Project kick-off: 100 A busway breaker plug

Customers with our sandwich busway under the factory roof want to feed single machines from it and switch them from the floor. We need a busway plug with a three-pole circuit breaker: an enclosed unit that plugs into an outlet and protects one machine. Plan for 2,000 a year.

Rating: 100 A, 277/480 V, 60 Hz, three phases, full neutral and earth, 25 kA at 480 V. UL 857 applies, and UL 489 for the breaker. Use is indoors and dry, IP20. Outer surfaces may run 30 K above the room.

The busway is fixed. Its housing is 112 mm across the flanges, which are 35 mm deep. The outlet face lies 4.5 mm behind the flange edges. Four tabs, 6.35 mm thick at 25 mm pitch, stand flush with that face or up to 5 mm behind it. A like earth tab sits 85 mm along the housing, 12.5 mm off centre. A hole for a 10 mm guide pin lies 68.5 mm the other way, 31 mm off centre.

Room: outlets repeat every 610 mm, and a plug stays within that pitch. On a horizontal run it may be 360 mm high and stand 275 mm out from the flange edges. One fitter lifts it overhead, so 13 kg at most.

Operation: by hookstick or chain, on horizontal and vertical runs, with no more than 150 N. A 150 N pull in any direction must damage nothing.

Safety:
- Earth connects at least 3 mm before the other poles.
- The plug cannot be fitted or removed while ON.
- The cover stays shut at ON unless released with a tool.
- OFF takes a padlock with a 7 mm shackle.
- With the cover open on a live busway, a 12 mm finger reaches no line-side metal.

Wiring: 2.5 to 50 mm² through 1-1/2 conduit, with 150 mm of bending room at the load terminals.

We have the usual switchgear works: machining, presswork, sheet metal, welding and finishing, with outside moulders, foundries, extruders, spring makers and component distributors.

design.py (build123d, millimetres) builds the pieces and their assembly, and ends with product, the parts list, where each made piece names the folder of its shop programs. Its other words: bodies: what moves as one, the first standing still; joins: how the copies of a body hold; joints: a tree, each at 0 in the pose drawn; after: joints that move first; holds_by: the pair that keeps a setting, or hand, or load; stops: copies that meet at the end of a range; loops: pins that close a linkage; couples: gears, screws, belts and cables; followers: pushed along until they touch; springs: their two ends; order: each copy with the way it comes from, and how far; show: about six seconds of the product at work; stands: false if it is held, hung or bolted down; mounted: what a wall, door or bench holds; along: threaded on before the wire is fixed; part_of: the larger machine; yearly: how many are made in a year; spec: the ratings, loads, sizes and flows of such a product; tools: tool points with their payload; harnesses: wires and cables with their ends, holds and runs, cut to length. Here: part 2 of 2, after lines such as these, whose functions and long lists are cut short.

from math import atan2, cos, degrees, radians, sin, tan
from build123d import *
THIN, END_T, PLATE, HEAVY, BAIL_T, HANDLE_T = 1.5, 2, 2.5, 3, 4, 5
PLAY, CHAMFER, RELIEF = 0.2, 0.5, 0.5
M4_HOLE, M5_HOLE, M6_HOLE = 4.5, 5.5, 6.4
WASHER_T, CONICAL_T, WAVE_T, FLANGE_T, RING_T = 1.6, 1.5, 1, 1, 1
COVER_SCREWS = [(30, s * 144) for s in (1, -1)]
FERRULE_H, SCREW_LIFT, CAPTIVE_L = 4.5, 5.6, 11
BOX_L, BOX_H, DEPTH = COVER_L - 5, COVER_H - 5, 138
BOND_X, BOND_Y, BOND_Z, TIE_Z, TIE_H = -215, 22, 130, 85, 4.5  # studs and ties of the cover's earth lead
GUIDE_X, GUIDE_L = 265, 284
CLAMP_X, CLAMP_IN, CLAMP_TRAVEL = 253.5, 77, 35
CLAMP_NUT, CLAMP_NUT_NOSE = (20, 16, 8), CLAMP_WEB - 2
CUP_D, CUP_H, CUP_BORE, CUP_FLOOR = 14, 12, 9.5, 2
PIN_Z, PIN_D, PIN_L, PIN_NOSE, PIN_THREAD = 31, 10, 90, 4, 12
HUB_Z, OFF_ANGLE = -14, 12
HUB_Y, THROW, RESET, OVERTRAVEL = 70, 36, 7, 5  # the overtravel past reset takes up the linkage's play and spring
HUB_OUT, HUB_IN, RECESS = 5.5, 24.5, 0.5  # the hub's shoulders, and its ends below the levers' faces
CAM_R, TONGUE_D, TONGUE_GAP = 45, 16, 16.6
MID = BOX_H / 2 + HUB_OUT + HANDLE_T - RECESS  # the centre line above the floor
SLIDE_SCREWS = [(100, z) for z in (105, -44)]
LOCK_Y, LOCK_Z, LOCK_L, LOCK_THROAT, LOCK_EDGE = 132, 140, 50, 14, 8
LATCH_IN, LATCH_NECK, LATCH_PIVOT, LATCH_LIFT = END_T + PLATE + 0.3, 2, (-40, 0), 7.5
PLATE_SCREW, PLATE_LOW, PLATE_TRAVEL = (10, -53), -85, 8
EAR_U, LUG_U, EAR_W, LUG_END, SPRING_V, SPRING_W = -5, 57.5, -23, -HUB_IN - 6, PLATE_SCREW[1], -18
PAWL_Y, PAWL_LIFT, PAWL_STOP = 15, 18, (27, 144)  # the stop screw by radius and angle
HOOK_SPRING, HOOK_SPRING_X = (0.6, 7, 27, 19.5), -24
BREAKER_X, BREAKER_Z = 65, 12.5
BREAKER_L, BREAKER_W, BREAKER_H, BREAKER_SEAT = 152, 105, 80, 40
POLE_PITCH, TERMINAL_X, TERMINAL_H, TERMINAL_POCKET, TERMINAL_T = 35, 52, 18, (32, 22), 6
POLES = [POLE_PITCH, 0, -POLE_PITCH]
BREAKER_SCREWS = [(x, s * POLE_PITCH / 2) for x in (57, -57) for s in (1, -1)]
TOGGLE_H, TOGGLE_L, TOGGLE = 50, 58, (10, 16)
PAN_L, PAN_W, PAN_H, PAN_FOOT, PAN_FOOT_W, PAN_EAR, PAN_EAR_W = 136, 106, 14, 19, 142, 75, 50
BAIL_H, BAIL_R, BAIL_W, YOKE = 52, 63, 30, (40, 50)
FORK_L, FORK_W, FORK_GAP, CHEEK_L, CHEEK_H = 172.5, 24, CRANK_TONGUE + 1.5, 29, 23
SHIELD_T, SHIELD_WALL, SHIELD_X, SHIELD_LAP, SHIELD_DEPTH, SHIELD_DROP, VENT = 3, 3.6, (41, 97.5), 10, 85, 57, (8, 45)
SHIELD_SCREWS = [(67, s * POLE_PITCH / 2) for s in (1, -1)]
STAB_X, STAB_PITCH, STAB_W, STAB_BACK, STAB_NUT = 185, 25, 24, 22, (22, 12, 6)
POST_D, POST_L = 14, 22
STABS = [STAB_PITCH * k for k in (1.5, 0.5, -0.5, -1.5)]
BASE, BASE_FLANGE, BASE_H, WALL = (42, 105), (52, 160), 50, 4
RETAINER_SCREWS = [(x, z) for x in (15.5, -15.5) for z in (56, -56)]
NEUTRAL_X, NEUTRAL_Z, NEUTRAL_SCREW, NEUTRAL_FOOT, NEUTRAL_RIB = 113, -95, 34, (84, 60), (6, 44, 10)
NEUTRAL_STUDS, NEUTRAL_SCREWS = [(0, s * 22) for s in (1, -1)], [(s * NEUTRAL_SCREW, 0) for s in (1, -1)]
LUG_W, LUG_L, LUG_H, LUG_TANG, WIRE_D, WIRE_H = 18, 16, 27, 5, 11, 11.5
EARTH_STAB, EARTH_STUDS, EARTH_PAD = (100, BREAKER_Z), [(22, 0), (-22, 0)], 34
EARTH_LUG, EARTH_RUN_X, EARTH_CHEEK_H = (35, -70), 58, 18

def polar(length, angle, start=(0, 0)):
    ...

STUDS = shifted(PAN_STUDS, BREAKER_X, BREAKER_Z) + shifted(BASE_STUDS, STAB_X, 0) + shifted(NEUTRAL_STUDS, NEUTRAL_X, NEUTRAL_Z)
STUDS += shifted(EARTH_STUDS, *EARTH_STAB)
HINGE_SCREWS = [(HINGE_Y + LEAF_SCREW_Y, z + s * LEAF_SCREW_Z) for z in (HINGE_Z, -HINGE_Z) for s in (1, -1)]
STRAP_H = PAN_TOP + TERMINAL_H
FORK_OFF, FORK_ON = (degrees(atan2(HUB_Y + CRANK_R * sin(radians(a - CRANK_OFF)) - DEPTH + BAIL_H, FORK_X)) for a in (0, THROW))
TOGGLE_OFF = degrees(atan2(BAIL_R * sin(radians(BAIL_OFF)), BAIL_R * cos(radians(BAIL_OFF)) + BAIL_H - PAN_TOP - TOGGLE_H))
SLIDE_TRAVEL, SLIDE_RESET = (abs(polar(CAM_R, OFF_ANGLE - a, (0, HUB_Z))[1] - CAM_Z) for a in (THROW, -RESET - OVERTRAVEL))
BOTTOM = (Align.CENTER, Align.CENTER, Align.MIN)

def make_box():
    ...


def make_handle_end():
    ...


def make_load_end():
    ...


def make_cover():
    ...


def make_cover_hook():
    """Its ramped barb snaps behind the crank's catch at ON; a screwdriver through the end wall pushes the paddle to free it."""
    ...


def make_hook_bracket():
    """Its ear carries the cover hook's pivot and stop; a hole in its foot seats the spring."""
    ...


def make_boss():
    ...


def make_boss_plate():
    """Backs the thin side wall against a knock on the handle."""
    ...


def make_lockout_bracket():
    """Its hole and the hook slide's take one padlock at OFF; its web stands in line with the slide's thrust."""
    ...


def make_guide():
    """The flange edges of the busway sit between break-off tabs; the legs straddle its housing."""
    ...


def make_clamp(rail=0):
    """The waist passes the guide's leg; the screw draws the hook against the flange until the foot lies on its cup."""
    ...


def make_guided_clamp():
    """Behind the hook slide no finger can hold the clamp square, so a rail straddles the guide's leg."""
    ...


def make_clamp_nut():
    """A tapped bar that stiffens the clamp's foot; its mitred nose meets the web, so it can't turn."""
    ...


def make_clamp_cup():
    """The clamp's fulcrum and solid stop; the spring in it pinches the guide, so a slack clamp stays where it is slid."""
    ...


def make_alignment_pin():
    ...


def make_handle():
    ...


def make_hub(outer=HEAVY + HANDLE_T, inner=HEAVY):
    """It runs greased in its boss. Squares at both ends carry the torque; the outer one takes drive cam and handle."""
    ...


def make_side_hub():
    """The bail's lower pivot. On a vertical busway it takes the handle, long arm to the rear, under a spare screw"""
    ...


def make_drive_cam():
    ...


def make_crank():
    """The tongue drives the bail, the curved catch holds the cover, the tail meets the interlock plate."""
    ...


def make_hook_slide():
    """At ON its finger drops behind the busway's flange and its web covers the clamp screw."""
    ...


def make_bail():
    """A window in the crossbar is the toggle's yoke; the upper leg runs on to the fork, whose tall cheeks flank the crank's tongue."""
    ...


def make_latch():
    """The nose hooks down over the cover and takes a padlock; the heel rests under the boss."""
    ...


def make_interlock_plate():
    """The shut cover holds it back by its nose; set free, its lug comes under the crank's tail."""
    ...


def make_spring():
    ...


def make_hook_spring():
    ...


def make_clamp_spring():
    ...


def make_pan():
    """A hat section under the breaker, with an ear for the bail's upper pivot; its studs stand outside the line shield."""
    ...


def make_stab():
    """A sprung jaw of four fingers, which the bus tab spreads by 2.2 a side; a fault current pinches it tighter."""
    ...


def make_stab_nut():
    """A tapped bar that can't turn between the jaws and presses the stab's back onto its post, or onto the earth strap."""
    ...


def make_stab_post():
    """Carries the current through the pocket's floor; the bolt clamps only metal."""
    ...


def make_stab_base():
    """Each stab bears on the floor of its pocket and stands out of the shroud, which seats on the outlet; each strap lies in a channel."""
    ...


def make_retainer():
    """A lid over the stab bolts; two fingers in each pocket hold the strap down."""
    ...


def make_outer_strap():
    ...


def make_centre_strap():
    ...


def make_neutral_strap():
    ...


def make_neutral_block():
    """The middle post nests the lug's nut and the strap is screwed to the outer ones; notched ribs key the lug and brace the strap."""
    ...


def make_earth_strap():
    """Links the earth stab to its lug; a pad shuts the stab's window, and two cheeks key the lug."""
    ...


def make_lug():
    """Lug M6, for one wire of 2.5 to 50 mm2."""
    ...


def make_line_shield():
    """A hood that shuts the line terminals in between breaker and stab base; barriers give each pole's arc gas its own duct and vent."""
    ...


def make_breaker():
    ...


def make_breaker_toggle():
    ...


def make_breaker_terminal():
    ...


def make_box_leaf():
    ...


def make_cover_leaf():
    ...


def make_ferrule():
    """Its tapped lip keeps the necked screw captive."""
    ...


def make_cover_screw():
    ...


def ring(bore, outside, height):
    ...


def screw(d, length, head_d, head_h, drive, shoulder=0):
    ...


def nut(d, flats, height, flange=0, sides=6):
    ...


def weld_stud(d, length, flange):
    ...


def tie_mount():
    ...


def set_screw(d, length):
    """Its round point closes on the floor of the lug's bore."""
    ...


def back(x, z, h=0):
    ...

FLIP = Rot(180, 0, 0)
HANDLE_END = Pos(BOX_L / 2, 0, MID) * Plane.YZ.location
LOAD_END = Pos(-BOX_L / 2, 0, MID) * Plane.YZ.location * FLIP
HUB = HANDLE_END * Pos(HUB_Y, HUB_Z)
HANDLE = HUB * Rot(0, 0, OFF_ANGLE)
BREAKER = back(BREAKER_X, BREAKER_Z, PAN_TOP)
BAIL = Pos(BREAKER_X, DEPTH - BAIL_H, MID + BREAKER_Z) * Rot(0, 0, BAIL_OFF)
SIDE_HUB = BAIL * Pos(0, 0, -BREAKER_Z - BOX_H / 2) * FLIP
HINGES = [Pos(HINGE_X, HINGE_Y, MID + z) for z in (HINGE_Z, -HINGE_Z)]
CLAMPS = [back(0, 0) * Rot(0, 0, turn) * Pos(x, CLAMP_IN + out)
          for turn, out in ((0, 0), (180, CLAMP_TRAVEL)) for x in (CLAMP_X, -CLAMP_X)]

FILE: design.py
CUPS, CLAMP_FEET = [p * Pos(0, 0, -PLATE) * FLIP for p in CLAMPS], [p * Pos(0, 0, -PLATE - CUP_H) for p in CLAMPS]
PAWL = Pos(BOX_L / 2 - HUB_IN, PAWL_Y, MID + HUB_Z)
PAWL_SCREWS = [PAWL * Pos(*p, -PLATE / 2 - PLAY) for p in ((0, 0), polar(*PAWL_STOP))]
HOOK_SPRING_SEAT = PAWL * Pos(HOOK_SPRING_X, THIN - PAWL_Y) * Rot(-90, 0, 0)
HUB_ENDS = [HANDLE * Pos(0, 0, HUB_OUT + HEAVY + HANDLE_T), *[hub * Pos(0, 0, -HUB_IN - t) * FLIP for hub, t in ((HUB, HEAVY), (SIDE_HUB, BAIL_T))]]
STRAP_SEATS = [back(STAB_X, z, STRAP_H) for z in STABS]
STAB_SEATS = [*(p * Pos(0, 0, -POST_L) for p in STRAP_SEATS), back(*EARTH_STAB, THIN)]  # the fifth meets the housing's earth tab first
LINE_SEATS, LOAD_SEATS = ([BREAKER * Pos(x, z, TERMINAL_H) for z in POLES] for x in (TERMINAL_X, -TERMINAL_X))
LUGS = [*LOAD_SEATS, back(NEUTRAL_X, NEUTRAL_Z, STRAP_H + HEAVY), back(*EARTH_LUG, THIN + HEAVY)]
JOINTS = [p * Pos(0, 0, HEAVY) for p in STRAP_SEATS + LINE_SEATS + STAB_SEATS[4:]] + [p * Pos(0, 0, LUG_TANG) for p in LUGS]
PIN_SEATS = [back(CLAMP_X, PIN_Z, -PLATE) * FLIP, back(CLAMP_X, PIN_Z)]
BONDS, TIES = ([LOAD_END * Pos(BOND_Y, z, -THIN) * FLIP, back(BOND_X, z, DEPTH - THIN) * FLIP] for z in (BOND_Z, TIE_Z))

if __name__ == "__main__":
    guide, boss, stab, lug, outer_strap = make_guide(), make_boss(), make_stab(), make_lug(), make_outer_strap()
    terminal, weld_m4, weld_m5 = make_breaker_terminal(), nut(4, 7, 3.5, sides=4), nut(5, 8, 5, flange=15.5)
    nut_m5, nut_m6, tapping = nut(5, 8, 5, flange=11.8), nut(6, 10, 5.2), screw(4.2, 16, 8, 3.5, "cross")
    slide_screw = screw(5, 7, 11, 2.7, "slot", shoulder=3)
    assembly = Compound(children=[
        back(0, 0) * make_box(),  # Box-1
        HANDLE_END * make_handle_end(),  # Handle end-1
        LOAD_END * make_load_end(),  # Load end-1
        *[place * boss for place in (HUB, SIDE_HUB)],  # Boss
        Pos(BREAKER_X, DEPTH - BAIL_H, MID - BOX_H / 2 + THIN) * make_boss_plate(),  # Boss plate-1
        *[back(0, 0) * Rot(0, 0, a) * Pos(GUIDE_X, 0) * guide for a in (0, 180)],  # Guide
        HANDLE_END * Pos(LOCK_Y, LOCK_Z) * make_lockout_bracket(),  # Lockout bracket-1
        *[back(*p) * Cylinder(5 / 2, 12, align=BOTTOM) for p in STUDS],  # Stud
        back(*EARTH_LUG) * Cylinder(6 / 2, 20, align=BOTTOM),  # Earth stud-1
        *[back(*p, DEPTH - 2 * THIN) * Rot(180, 0, 45) * nut(4, 12, 4.5, sides=4) for p in COVER_SCREWS],  # Cage nut
        *[LOAD_END * Pos(*p, -THIN) * FLIP * weld_m4 for p in HINGE_SCREWS],  # Weld nut M4
        *[BREAKER * Pos(*p, -THIN) * FLIP * weld_m4 for p in BREAKER_SCREWS],  # Weld nut M4
        *[place * Pos(0, 0, -PLATE) * FLIP * weld_m5 for place in PAWL_SCREWS],  # Weld nut M5
        *[HANDLE_END * Pos(*p, -END_T) * FLIP * weld_m5 for p in SLIDE_SCREWS],  # Weld nut M5
        *[HUB * Pos(*p) * weld_m5 for p in (PLATE_SCREW, LATCH_PIVOT)],  # Weld nut M5
        BAIL * Pos(0, 0, PAN_EAR - THIN) * FLIP * weld_m5,  # Weld nut M5-7
        CLAMP_FEET[0] * make_guided_clamp(),  # Guided clamp-1
        *[place * make_clamp() for place in CLAMP_FEET[1:]],  # Clamp
        *[place * Pos(0, 0, -HEAVY) * make_clamp_nut() for place in CLAMP_FEET],  # Clamp nut
        *[place * make_clamp_cup() for place in CUPS],  # Clamp cup
        *[place * Pos(0, 0, CUP_FLOOR) * make_clamp_spring() for place in CUPS],  # Clamp spring
        *[place * ring(M6_HOLE, 18, WASHER_T) for place in CLAMPS + HUB_ENDS],  # Washer
        *[place * Pos(0, 0, WASHER_T) * screw(6, 35, 10, 4, "hex") for place in CLAMPS],  # Clamp screw
        PIN_SEATS[0] * Pos(0, 0, CONICAL_T) * make_alignment_pin(),  # Alignment pin-1
        back(0, 0, THIN) * make_earth_strap(),  # Earth strap-1
        back(BREAKER_X, BREAKER_Z, THIN) * make_pan(),  # Pan-1
        BREAKER * make_breaker(),  # Breaker-1
        BREAKER * Pos(0, 0, TOGGLE_H) * Rot(0, TOGGLE_OFF, 0) * make_breaker_toggle(),  # Breaker toggle-1
        *[place * terminal for place in LINE_SEATS],  # Breaker terminal
        *[place * Rot(0, 0, 180) * terminal for place in LOAD_SEATS],  # Breaker terminal
        *[BREAKER * Pos(*p, BREAKER_SEAT) * screw(4, 45, 8, 3.1, "cross") for p in BREAKER_SCREWS],  # Breaker screw
        BREAKER * Pos(0, 0, BREAKER_H) * make_line_shield(),  # Line shield-1
        back(STAB_X, 0, THIN) * make_stab_base(),  # Stab base-1
        back(STAB_X, 0, THIN + BASE_H) * make_retainer(),  # Retainer-1
        *[place * stab for place in STAB_SEATS],  # Stab
        *[place * make_stab_post() for place in STAB_SEATS[:4]],  # Stab post
        STRAP_SEATS[0] * outer_strap,  # Outer strap-1
        STRAP_SEATS[1] * make_centre_strap(),  # Centre strap-1
        STRAP_SEATS[2] * Pos(0, 0, HEAVY) * FLIP * outer_strap,  # Outer strap-2
        STRAP_SEATS[3] * make_neutral_strap(),  # Neutral strap-1
        back(NEUTRAL_X, NEUTRAL_Z, THIN) * make_neutral_block(),  # Neutral block-1
        *[place * lug for place in LUGS],  # Lug
        *[place * Pos(-LUG_L, 0, LUG_H + 6) * set_screw(10, 20) for place in LUGS],  # Lug screw
        *[place * ring(M6_HOLE, 14, CONICAL_T) for place in JOINTS + PIN_SEATS + [p * Pos(0, 0, WASHER_T) for p in HUB_ENDS]],  # Conical washer
        *[place * Pos(0, 0, CONICAL_T) * screw(6, 35, 10, 6, "socket") for place in JOINTS[:4]],  # Stab bolt
        *[place * Pos(0, 0, CONICAL_T) * screw(6, 12, 10, 6, "socket") for place in JOINTS[4:8]],  # Strap bolt
        *[place * Pos(0, 0, CONICAL_T) * screw(6, 16, 10, 6, "socket") for place in JOINTS[8:-1]],  # Lug bolt
        *[place * Pos(0, 0, -THIN) * make_stab_nut() for place in STAB_SEATS],  # Stab nut
        back(NEUTRAL_X, NEUTRAL_Z, STRAP_H) * FLIP * nut_m6,  # Nut M6-1
        JOINTS[-1] * Pos(0, 0, CONICAL_T) * nut_m6,  # Nut M6-2
        PIN_SEATS[1] * Pos(0, 0, CONICAL_T) * nut_m6,  # Nut M6-3
        *[back(*p, 2 * THIN) * nut_m5 for p in STUDS[:4]],  # Nut M5
        *[back(*p, THIN + WALL) * nut_m5 for p in STUDS[4:10]],  # Nut M5
        *[back(*p, THIN + HEAVY) * nut_m5 for p in STUDS[10:]],  # Nut M5
        *[place * weld_stud(5, 8, 9) for place in BONDS],  # Bond stud
        *[place * Pos(0, 0, FLANGE_T + RING_T) * nut_m5 for place in BONDS],  # Nut M5
        *[place * tie_mount() for place in TIES],  # Tie mount
        *[back(STAB_X + x, z, THIN + BASE_H + WALL) * tapping for x, z in RETAINER_SCREWS],  # Tapping screw
        *[BREAKER * Pos(*p, BREAKER_H + SHIELD_T) * tapping for p in SHIELD_SCREWS],  # Tapping screw
        *[LUGS[3] * Pos(*p) * tapping for p in NEUTRAL_SCREWS],  # Tapping screw
        HANDLE * make_hub(),  # Hub-1
        HUB * Pos(0, 0, HUB_OUT - WAVE_T) * ring(20, 25.5, WAVE_T),  # Wave washer-1
        HANDLE * Pos(0, 0, HUB_OUT) * make_drive_cam(),  # Drive cam-1
        HANDLE * Pos(0, 0, HUB_OUT + HEAVY) * make_handle(),  # Handle-1
        HUB * Pos(0, 0, -HUB_IN - HEAVY) * make_crank(),  # Crank-1
        SIDE_HUB * make_side_hub(),  # Side hub-1
        *[place * Pos(0, 0, WASHER_T + CONICAL_T) * screw(6, 12, 10, 4, "hex") for place in HUB_ENDS],  # Hub screw
        BAIL * make_bail(),  # Bail-1
        BAIL * Pos(0, 0, PAN_EAR + 5) * screw(5, 7, 11, 2.7, "slot", shoulder=5),  # Bail screw-1
        HANDLE_END * make_hook_slide(),  # Hook slide-1
        *[HANDLE_END * Pos(*p, 3.5) * screw(5, 7, 11, 2.7, "slot", shoulder=3.5) for p in SLIDE_SCREWS],  # Hook screw
        HUB * make_interlock_plate(),  # Interlock plate-1
        HUB * Pos(*PLATE_SCREW, -END_T - 3) * FLIP * slide_screw,  # Slide screw-1
        HUB * make_latch(),  # Latch-1
        HUB * Pos(*LATCH_PIVOT, -END_T - 6) * FLIP * screw(5, 7, 11, 2.7, "slot", shoulder=6),  # Latch screw-1
        HUB * Pos(EAR_U, SPRING_V, SPRING_W) * Rot(0, 90, 0) * make_spring(),  # Spring-1
        back(0, 0, DEPTH) * make_cover(),  # Cover-1
        PAWL * make_hook_bracket(),  # Hook bracket-1
        PAWL * make_cover_hook(),  # Cover hook-1
        *[place * Pos(0, 0, 3) * slide_screw for place in PAWL_SCREWS],  # Slide screw
        HOOK_SPRING_SEAT * make_hook_spring(),  # Hook spring-1
        *[place * make_box_leaf() for place in HINGES],  # Box leaf
        *[place * make_cover_leaf() for place in HINGES],  # Cover leaf
        *[LOAD_END * Pos(*p, THIN) * screw(4, 8, 8, 3.1, "cross") for p in HINGE_SCREWS],  # Hinge screw
        *[back(*p, DEPTH) * make_ferrule() for p in COVER_SCREWS],  # Ferrule
        *[back(*p, DEPTH + FERRULE_H + SCREW_LIFT) * Rot(0, 0, -35) * make_cover_screw() for p in COVER_SCREWS],  # Cover screw
    ])


def copies(name, first, last):
    return [f"{name}-{k}" for k in range(first, last + 1)]


def at(place, *point):
    return list((place * Pos(*point)).position)


def made(material, finish, *names, **more):
    return {name: {"folder": name.lower().replace(" ", "_"), "material": material, "finish": finish, **more} for name in names}


def thread(d, pitch, start, end, male=False, x=0):
    return [{"male": male, "d": d, "pitch": pitch, "from": [x, 0, start], "to": [x, 0, end]}]


def shoulder_screw(length):
    return {"bought": f"shoulder screw DIN 923 M5 x {length}, with locking patch", "material": "steel", "finish": YELLOW,
            "threads": thread(5, 0.8, -length, -length - 7, True)}


def put(names, way, travel=170):
    return {"put": [names] if isinstance(names, str) else names, "from": way, "travel": travel}


def reach_in(name, *moves):
    """In through the open front, then by short moves onto its seat."""
    return {"put": [name], "path": [*moves, [0, -170, 0]]}


GREY, EPOXY, YELLOW, ZINC = "#87888a paint", "#8a3a22 epoxy", "#6e6035 zinc steel", "zinc steel"
FRONT, REAR, RIGHT, LEFT, ABOVE, BELOW = [0, -1, 0], [0, 1, 0], [1, 0, 0], [-1, 0, 0], [0, 0, 1], [0, 0, -1]
BREAKER_UNIT = "moulded-case circuit breaker, 3 poles, 100 A, 480 V, 25 kA, 24 W"
HINGE_UNIT, CAPTIVE_UNIT = "steel butt hinge 26 x 46, one leaf to weld", "captive panel screw M4, slotted, with knurled press-in ferrule"
CLAMPED = [(1, "Guided clamp-1", "Guide-1"), (2, "Clamp-1", "Guide-2"), (3, "Clamp-2", "Guide-2"), (4, "Clamp-3", "Guide-1")]
COVER_OPEN, SLACK, TIGHT = 177, -6 * 360, round(SCREW_LIFT / 0.7) * 360

product = {
    "name": "Busway circuit breaker plug, 100 A",
    "yearly": 2000,
    "part_of": "busway",
    "stands": False,
    "mounted": ["Guide-1", "Guide-2"],
    "pieces": {
        **made("steel DC01", GREY, "Box", "Load end", "Cover", "Hook bracket", "Pan"),
        **made("mild steel S235", GREY, "Boss"),
        **made("structural steel S355", GREY, "Handle end", "Guide", "Boss plate", "Lockout bracket", "Hook slide"),
        **made("structural steel S355", YELLOW, "Handle", "Drive cam", "Crank", "Bail", "Latch", "Interlock plate", "Cover hook"),
        **made("steel C45", YELLOW, "Clamp", "Guided clamp"),  # hardened and tempered to a yield of 1150 MPa, baked after plating
        **made("mild steel S235", ZINC, "Clamp nut", threads=thread(6, 1, 0, -CLAMP_NUT[2])),
        **made("mild steel S235", ZINC, "Stab nut", threads=thread(6, 1, 0, -STAB_NUT[2])),
        **made("free-cutting steel 11SMnPb30", YELLOW, "Hub", threads=thread(6, 1, HUB_OUT + HEAVY + HANDLE_T - RECESS, RECESS - HUB_IN - HEAVY)),
        **made("free-cutting steel 11SMnPb30", YELLOW, "Side hub", threads=thread(6, 1, HUB_OUT + HANDLE_T - RECESS, RECESS - HUB_IN - BAIL_T)),
        **made("free-cutting steel 11SMnPb30", ZINC, "Alignment pin", threads=thread(6, 1, 0, -PIN_THREAD, True)),
        **made("free-cutting steel 11SMnPb30", ZINC, "Clamp cup"),
        **made("beryllium copper", "silver", "Stab"),  # C17410 strip, bought mill-hardened: yield 550 MPa, half of copper's conductivity
        **made("copper ETP", "silver", "Stab post", "Earth strap"),
        **made("copper ETP", EPOXY, "Outer strap", "Centre strap", "Neutral strap"),  # the joint faces are bare silver
        **made("aluminium 6061-T6", "tin", "Lug", threads=thread(10, 1.5, LUG_H, WIRE_H, x=-LUG_L)),
        **made("BMC", "dark grey plastic", "Stab base", "Retainer", "Neutral block", "Line shield"),
        **made("stainless steel 304", "stainless steel", "Spring", "Hook spring", "Clamp spring"),
        "Breaker": {"bought": BREAKER_UNIT, "material": "BMC", "finish": "black plastic", "grams": 1800},
        "Breaker toggle": {"bought": BREAKER_UNIT, "material": "BMC", "finish": "black plastic", "grams": 20},
        "Breaker terminal": {"bought": BREAKER_UNIT, "material": "copper", "finish": "copper", "grams": 30, "threads": thread(6, 1, 0, -TERMINAL_T)},
        "Box leaf": {"bought": HINGE_UNIT, "material": "mild steel S235", "finish": GREY},
        "Cover leaf": {"bought": HINGE_UNIT, "material": "mild steel S235", "finish": GREY},
        "Ferrule": {"bought": CAPTIVE_UNIT, "material": "steel", "finish": YELLOW, "threads": thread(4, 0.7, FERRULE_H, FERRULE_H - THIN)},
        "Cover screw": {"bought": CAPTIVE_UNIT, "material": "steel", "finish": YELLOW, "threads": thread(4, 0.7, -SCREW_LIFT, -CAPTIVE_L, True)},
        "Slide screw": shoulder_screw(3), "Bail screw": shoulder_screw(5),
        "Hook screw": {**shoulder_screw(3.5), "bought": "shoulder screw M5 x 3.5 to drawing, else as DIN 923, with locking patch"},
        "Latch screw": shoulder_screw(6),
        "Washer": {"bought": "large washer ISO 7093, 6.4 x 18 x 1.6", "material": "steel", "finish": YELLOW},
        "Conical washer": {"bought": "conical washer DIN 6796, 6.4 x 14 x 1.5", "material": "steel", "finish": ZINC},
        "Clamp screw": {"bought": "ISO4017 M6x35", "finish": YELLOW}, "Hub screw": {"bought": "ISO4017 M6x12", "finish": YELLOW},
        "Strap bolt": {"bought": "ISO4762 M6x12"}, "Lug bolt": {"bought": "ISO4762 M6x16"}, "Stab bolt": {"bought": "ISO4762 M6x35"},
        "Lug screw": {"bought": "socket set screw M10 x 20, round point", "material": "steel", "finish": ZINC, "threads": thread(10, 1.5, 0, -15.5, True)},
        "Breaker screw": {"bought": "ISO7045 M4x45 with locking patch"}, "Hinge screw": {"bought": "ISO7045 M4x8 with locking patch"},
        "Tapping screw": {"bought": "TAPPING 4.2x16"},
        # Self-clinching studs: the ribbed head is pressed flush into the sheet's outer face, and is not drawn
        "Stud": {"bought": "STUD M5x12"}, "Earth stud": {"bought": "STUD M6x20"},
        "Cage nut": {"bought": "weld cage nut M4, floating 1.2 each way", "material": "mild steel S235", "finish": GREY, "threads": thread(4, 0.7, 0, 4.5)},
        "Bond stud": {"bought": "weld stud M5 x 8, flange 9", "material": "mild steel S235", "finish": "copper", "threads": thread(5, 0.8, FLANGE_T, 8, True)},
        "Weld nut M4": {"bought": "square weld nut DIN 928 M4", "material": "mild steel S235", "finish": GREY, "threads": thread(4, 0.7, 0, 3.5)},
        "Weld nut M5": {"bought": "flanged weld nut ISO 21670 M5", "material": "mild steel S235", "finish": GREY, "threads": thread(5, 0.8, 0, 5)},
        "Nut M5": {"bought": "serrated flange nut DIN 6923 M5", "material": "steel", "finish": ZINC, "threads": thread(5, 0.8, 0, 5)},
        "Nut M6": {"bought": "ISO4032 M6"},
        "Tie mount": {"bought": "self-adhesive cable tie mount 19 x 19", "material": "PA6", "finish": "white plastic"},
        "Wave washer": {"bought": "wave washer 20 x 25.5 x 0.3, 1.8 high free, 40 N at 1", "material": "spring steel", "finish": ZINC},
    },
    "bodies": {
        "frame": ["Box-1"],
        "handle": ["Handle-1", "Hub-1", "Drive cam-1", "Crank-1", *copies("Washer", 5, 6), *copies("Conical washer", 16, 17), *copies("Hub screw", 1, 2)],
        "bail": ["Bail-1", "Side hub-1", "Washer-7", "Conical washer-18", "Hub screw-3"],
        "toggle": ["Breaker toggle-1"], "hook": ["Hook slide-1"], "latch": ["Latch-1"], "interlock": ["Interlock plate-1"],
        "cover": ["Cover-1", "Hook bracket-1", *copies("Weld nut M5", 1, 2), *copies("Slide screw", 2, 3), *copies("Cover leaf", 1, 2),
                  *copies("Ferrule", 1, 2), "Bond stud-2", "Nut M5-14", "Tie mount-2"],
        "cover hook": ["Cover hook-1"],
        **{f"cover screw {k}": [f"Cover screw-{k}"] for k in (1, 2)},
        **{f"clamp {k}": [f"Clamp cup-{k}", f"Washer-{k}"] for k, *_ in CLAMPED},
        **{f"clamp hook {k}": [clamp] for k, clamp, _ in CLAMPED},
        **{f"clamp nut {k}": [f"Clamp nut-{k}"] for k, *_ in CLAMPED},
        **{f"clamp screw {k}": [f"Clamp screw-{k}"] for k, *_ in CLAMPED},
    },
    "joins": [
        # Sheet is spot-welded, nuts are projection-welded, bosses TIG-stitched at their flange, bond studs stud-welded
        *[[name, "Box-1", "weld"] for name in ("Handle end-1", "Load end-1", "Guide-1", "Guide-2", "Boss-2", "Boss plate-1", *copies("Cage nut", 1, 2))],
        *[[name, "Hook bracket-1", "weld"] for name in copies("Weld nut M5", 1, 2)],
        *[[name, "Handle end-1", "weld"] for name in ("Boss-1", "Lockout bracket-1", *copies("Weld nut M5", 3, 6))],
        *[[name, "Load end-1", "weld"] for name in ("Bond stud-1", *copies("Weld nut M4", 1, 4))],
        *[[name, "Pan-1", "weld"] for name in ("Weld nut M5-7", *copies("Weld nut M4", 5, 8))],
        *[[name, "Cover-1", "weld"] for name in ("Hook bracket-1", "Bond stud-2", *copies("Cover leaf", 1, 2))],
        # Self-clinching studs and knurled ferrules, in reamed holes
        *[[name, "Box-1", "press"] for name in ("Earth stud-1", *copies("Stud", 1, 12))],
        *[[name, "Cover-1", "press"] for name in copies("Ferrule", 1, 2)],
        ["Tie mount-1", "Load end-1", "glue"], ["Tie mount-2", "Cover-1", "glue"],
    ],
    "joints": [
        # The breaker's over-centre spring holds ON and OFF; the wave washer only steadies the handle in its play
        {"name": "handle", "type": "hinge", "on": "frame", "moves": "handle", "at": at(HUB), "axis": LEFT, "range": [-RESET, THROW],
         "holds_by": ["Wave washer-1", "Drive cam-1"]},
        {"name": "bail", "type": "hinge", "on": "frame", "moves": "bail", "at": at(BAIL), "axis": ABOVE, "range": [-4.5, 22]},
        {"name": "toggle", "type": "hinge", "on": "frame", "moves": "toggle", "at": at(BREAKER, 0, 0, TOGGLE_H), "axis": ABOVE,
         "range": [-5.5, 28]},
        {"name": "hook", "type": "slide", "on": "frame", "moves": "hook", "at": at(HANDLE_END, *SLIDE_SCREWS[0]), "axis": BELOW,
         "range": [-SLIDE_RESET, SLIDE_TRAVEL]},
        {"name": "latch", "type": "hinge", "on": "frame", "moves": "latch", "at": at(HUB, *LATCH_PIVOT, -6), "axis": LEFT, "range": [0, LATCH_LIFT]},
        {"name": "cover", "type": "hinge", "on": "frame", "moves": "cover", "at": at(HINGES[0]), "axis": BELOW, "range": [0, COVER_OPEN],
         "after": {"latch": LATCH_LIFT}, "holds_by": "hand"},
        {"name": "release", "type": "hinge", "on": "cover", "moves": "cover hook", "at": at(PAWL), "axis": ABOVE, "range": [0, PAWL_LIFT]},
        {"name": "interlock", "type": "slide", "on": "frame", "moves": "interlock", "at": at(HUB, *PLATE_SCREW, -3), "axis": FRONT,
         "range": [-1, PLATE_TRAVEL]},
        *[{"name": f"cover screw {k}", "type": "screw", "on": "cover", "moves": f"cover screw {k}", "at": at(back(*p, DEPTH)), "axis": REAR,
           "pitch": 0.7, "range": [0, TIGHT]} for k, p in enumerate(COVER_SCREWS, 1)],
        # A clamp's screw has no stop, and comes out after 16 turns
        *[{"name": f"clamp {k}", "type": "slide", "on": "frame", "moves": f"clamp {k}", "at": at(CLAMPS[k - 1]), "axis": ABOVE, "range": [0, CLAMP_TRAVEL],
           "after": {f"clamp screw {k}": SLACK}, "holds_by": [f"Clamp cup-{k}", rail]} for k, _, rail in CLAMPED],
        *[{"name": f"clamp nut {k}", "type": "slide", "on": f"clamp {k}", "moves": f"clamp nut {k}", "at": at(place), "axis": REAR,
           "range": [0, -SLACK / 360], "after": {f"clamp screw {k}": SLACK}} for k, place in enumerate(CLAMPS, 1)],
        *[{"name": f"clamp hook {k}", "type": "slide", "on": f"clamp {k}", "moves": f"clamp hook {k}", "at": at(place), "axis": REAR,
           "range": [0, -SLACK / 360]} for k, place in enumerate(CLAMP_FEET, 1)],
        *[{"name": f"clamp screw {k}", "type": "screw", "on": f"clamp nut {k}", "moves": f"clamp screw {k}", "at": at(place), "axis": REAR,
           "pitch": 1, "range": [SLACK, 0]} for k, place in enumerate(CLAMPS, 1)],
    ],
    # The crank's tongue slides in the bail's fork; this is their mean ratio, without the play
    "couples": [{"follows": "bail", "drive": "handle", "ratio": (FORK_ON - FORK_OFF) / THROW, "between": ["Bail-1", "Crank-1"]}],
    "loops": [
        {"type": "slot", "between": ["hook", "handle"], "at": at(HANDLE, CAM_R, 0, HUB_OUT + HEAVY / 2), "axis": RIGHT, "along": REAR},
        {"type": "slot", "between": ["toggle", "bail"], "at": at(BAIL, 0, -BAIL_R), "axis": ABOVE, "along": [*polar(1, TOGGLE_OFF - 90), 0]},
    ],
    "followers": [{"joint": "interlock", "between": ["Interlock plate-1", "Cover-1"], "toward": 1},
                  *[{"joint": f"clamp hook {k}", "between": [clamp, f"Clamp nut-{k}"], "toward": 1} for k, clamp, _ in CLAMPED]],
    "stops": [
        {"joint": "handle", "at": THROW, "between": ["Hook slide-1", "Hook screw-1"]},
        {"joint": "handle", "at": -RESET, "between": ["Breaker toggle-1", "Breaker-1"]},
        *[{"joint": "release", "at": end, "between": ["Cover hook-1", "Slide screw-3"]} for end in (0, PAWL_LIFT)],
        {"joint": "latch", "at": 0, "between": ["Latch-1", "Boss-1"]},
        {"joint": "interlock", "at": PLATE_TRAVEL, "between": ["Interlock plate-1", "Slide screw-1"]},
        *[{"joint": f"clamp {k}", "at": end, "between": [f"Clamp screw-{k}", rail]} for k, _, rail in CLAMPED for end in (0, CLAMP_TRAVEL)],
    ],
    "springs": [
        {"copy": "Spring-1", "from": ["latch", at(HUB, EAR_U, SPRING_V, SPRING_W)], "to": ["interlock", at(HUB, LUG_U, SPRING_V, SPRING_W)]},
        {"copy": "Hook spring-1", "from": ["cover", at(HOOK_SPRING_SEAT)], "to": ["cover hook", at(HOOK_SPRING_SEAT, 0, 0, HOOK_SPRING[3])]},
        *[{"copy": f"Clamp spring-{k}", "from": [f"clamp {k}", at(cup, 0, 0, CUP_FLOOR)], "to": [f"clamp hook {k}", at(cup, 0, 0, CUP_H)]}
          for k, cup in enumerate(CUPS, 1)],
    ],
    "harnesses": [{
        "name": "Cover earth lead", "after": "Tie mount-1",  # its far end goes on while the cover lies beside the box
        "ends": {"wall": {"on": "Bond stud-1", "by": "ring M5", "at": at(BONDS[0], 0, 0, FLANGE_T), "out": ABOVE, "row": RIGHT},
                 "cover": {"on": "Bond stud-2", "by": "ring M5", "at": at(BONDS[1], 0, 0, FLANGE_T), "out": BELOW, "row": REAR, "after": "Tie mount-2"}},
        "holds": {f"tie {k}": {"tie": f"Tie mount-{k}", "at": at(place, 0, 0, TIE_H + 2.5), "along": ABOVE, "after": f"Tie mount-{k}"}
                  for k, place in enumerate(TIES, 1)},
        "runs": [["wall", 34, "tie 1", 195, [BOND_X, BOND_Y, MID], "tie 2", 34, "cover"]],
        "wires": [["PE", "wall.1", "cover.1", "6 mm2 flex green-yellow"]],
    }],
    "order": [
        {"put": ["Box-1"]},
        put(["Earth stud-1", *copies("Stud", 1, 12)], REAR), put(copies("Cage nut", 1, 2), REAR, 10),
        put("Boss-2", BELOW), reach_in("Boss plate-1", [0, 0, 30]), put(copies("Guide", 1, 2), REAR),
        {"group": "handle end", "steps": [{"put": ["Handle end-1"]}, put(["Boss-1", "Lockout bracket-1", *copies("Weld nut M5", 5, 6)], RIGHT),
                                          put(copies("Weld nut M5", 3, 4), LEFT)]},
        {"group": "load end", "steps": [{"put": ["Load end-1"]}, put(["Bond stud-1", *copies("Weld nut M4", 1, 4)], RIGHT)]},
        put("@handle end", RIGHT), put("@load end", LEFT),
        put(copies("Clamp cup", 1, 4), REAR), put(copies("Clamp spring", 1, 4), REAR),
        put(["Conical washer-14", "Guided clamp-1", *copies("Clamp", 1, 3)], REAR), put(["Alignment pin-1", *copies("Clamp nut", 1, 4)], REAR),
        put(["Conical washer-15", *copies("Washer", 1, 4)], FRONT), put(["Nut M6-3", *copies("Clamp screw", 1, 4)], FRONT),
        {"group": "earth", "steps": [{"put": ["Stab-5"]}, put("Stab nut-5", RIGHT), *[put(name, FRONT) for name in ("Earth strap-1", "Conical washer-8", "Strap bolt-4")]]},
        put("@earth", FRONT), put(copies("Nut M5", 11, 12), FRONT),
        {"group": "pan", "steps": [{"put": ["Pan-1"]}, put(copies("Weld nut M4", 5, 8), REAR), put("Weld nut M5-7", BELOW)]},
        put("@pan", FRONT), put("Neutral block-1", FRONT), put(["Nut M6-1", *copies("Nut M5", 1, 4), *copies("Nut M5", 9, 10)], FRONT),
        # The spring is stretched and hooked into its two eyes
        reach_in("Interlock plate-1", [-6, 0, -5]), *[reach_in(name, [-13.5, 0, 0]) for name in ("Slide screw-1", "Latch-1", "Latch screw-1", "Spring-1")],
        put(["Breaker-1", "Breaker toggle-1", *copies("Breaker terminal", 1, 6)], FRONT), put(copies("Breaker screw", 1, 4), FRONT),
        *[{"group": f"jaw {k}", "steps": [{"put": [f"Stab-{k}"]}, put(f"Stab nut-{k}", RIGHT)]} for k in (1, 2, 3, 4)],
        {"group": "stabs", "steps": [{"put": ["Stab base-1"]}, *[put(f"@jaw {k}", REAR) for k in (1, 2, 3, 4)], put(copies("Stab post", 1, 4), FRONT),
                                     put(["Outer strap-1", "Centre strap-1", "Outer strap-2", "Neutral strap-1"], FRONT),
                                     put(copies("Conical washer", 1, 4), FRONT), put(copies("Stab bolt", 1, 4), FRONT), put("Retainer-1", FRONT),
                                     put(copies("Tapping screw", 1, 4), FRONT)]},
        put("@stabs", FRONT), put([*copies("Tapping screw", 7, 8), *copies("Nut M5", 5, 8)], FRONT),
        put(copies("Lug", 1, 5), FRONT), put([*copies("Conical washer", 5, 7), *copies("Conical washer", 9, 13)], FRONT),
        put(["Nut M6-2", *copies("Strap bolt", 1, 3), *copies("Lug bolt", 1, 4)], FRONT), put(copies("Lug screw", 1, 5), FRONT),
        reach_in("Bail-1", [*polar(14, TOGGLE_OFF - 90), 0]), reach_in("Bail screw-1", [0, 0, 15]), put("Side hub-1", BELOW),
        *[reach_in(name, [0, 0, 15], [-40, 0, 0]) for name in ("Washer-7", "Conical washer-18", "Hub screw-3")], reach_in("Crank-1", [0, 0, -CHEEK_H - 1]),
        {"group": "hub", "steps": [{"put": ["Hub-1"]}, put("Drive cam-1", RIGHT), put("Hook slide-1", REAR)]},
        put("Wave washer-1", RIGHT), put("@hub", RIGHT), put(copies("Hook screw", 1, 2), RIGHT),
        *[reach_in(name, [-15, 0, 0]) for name in ("Washer-6", "Conical washer-17", "Hub screw-2")],
        *[put(name, RIGHT) for name in ("Handle-1", "Washer-5", "Conical washer-16", "Hub screw-1")],
        put("Line shield-1", FRONT), put(copies("Tapping screw", 5, 6), FRONT), *[reach_in(name, [10, 0, 0]) for name in ("Tie mount-1", "Nut M5-13")],
        {"group": "hook bracket", "steps": [{"put": ["Hook bracket-1"]}, put(copies("Weld nut M5", 1, 2), BELOW)]},
        {"group": "cover", "steps": [{"put": ["Cover-1"]}, put("@hook bracket", REAR), put("Bond stud-2", REAR),
                                     *[put([f"Box leaf-{k}", f"Cover leaf-{k}"], LEFT) for k in (1, 2)],
                                     *[put([f"Ferrule-{k}", f"Cover screw-{k}"], FRONT) for k in (1, 2)],
                                     put("Hook spring-1", REAR), put("Cover hook-1", REAR), put(copies("Slide screw", 2, 3), ABOVE, 15),
                                     put("Tie mount-2", REAR), put("Nut M5-14", REAR)]},
        put("@cover", FRONT), put(copies("Hinge screw", 1, 4), LEFT),  # the cover lifts the latch by its ramp on the way in
    ],
    "show": [
        {"move": {"latch": LATCH_LIFT}, "seconds": 0.3},
        {"move": {"cover": 110}, "seconds": 1.5},
        {"move": {"cover": 0}, "seconds": 1.5},
        {"move": {"latch": 0, "cover screw 1": TIGHT, "cover screw 2": TIGHT}, "seconds": 0.7},
        {"move": {"handle": THROW}, "seconds": 1.2},
        {"move": {"handle": 0}, "seconds": 1},
    ],
    "spec": {
        "volts": 480, "amps": 100, "hz": 60, "ka": 25, "watts_lost": 35, "cooling": "AN", "ip": 20,
        "grams": 13800,
        "mates": [["Stab-1", "busway tab 6.35"], ["Stab-5", "busway tab 6.35"], ["Guide-1", "busway housing 112"], ["Lug-1", "lug M6"],
                  ["Earth stud-1", "stud M6", at(LUGS[-1]), FRONT]],
        # The handle at OFF lifts the hook; the four clamps are then slackened and slid out
        "swap": {"pull": FRONT, "grip": "Box-1", "release": "handle", "live": False, "tools": True},
        "work": [{"drive": "handle", "by": "hand", "out": "toggle", "travel": 26, "newtons": 4000}],
        "loads": [{"joint": "handle", "newtons": 150}],
    },
}
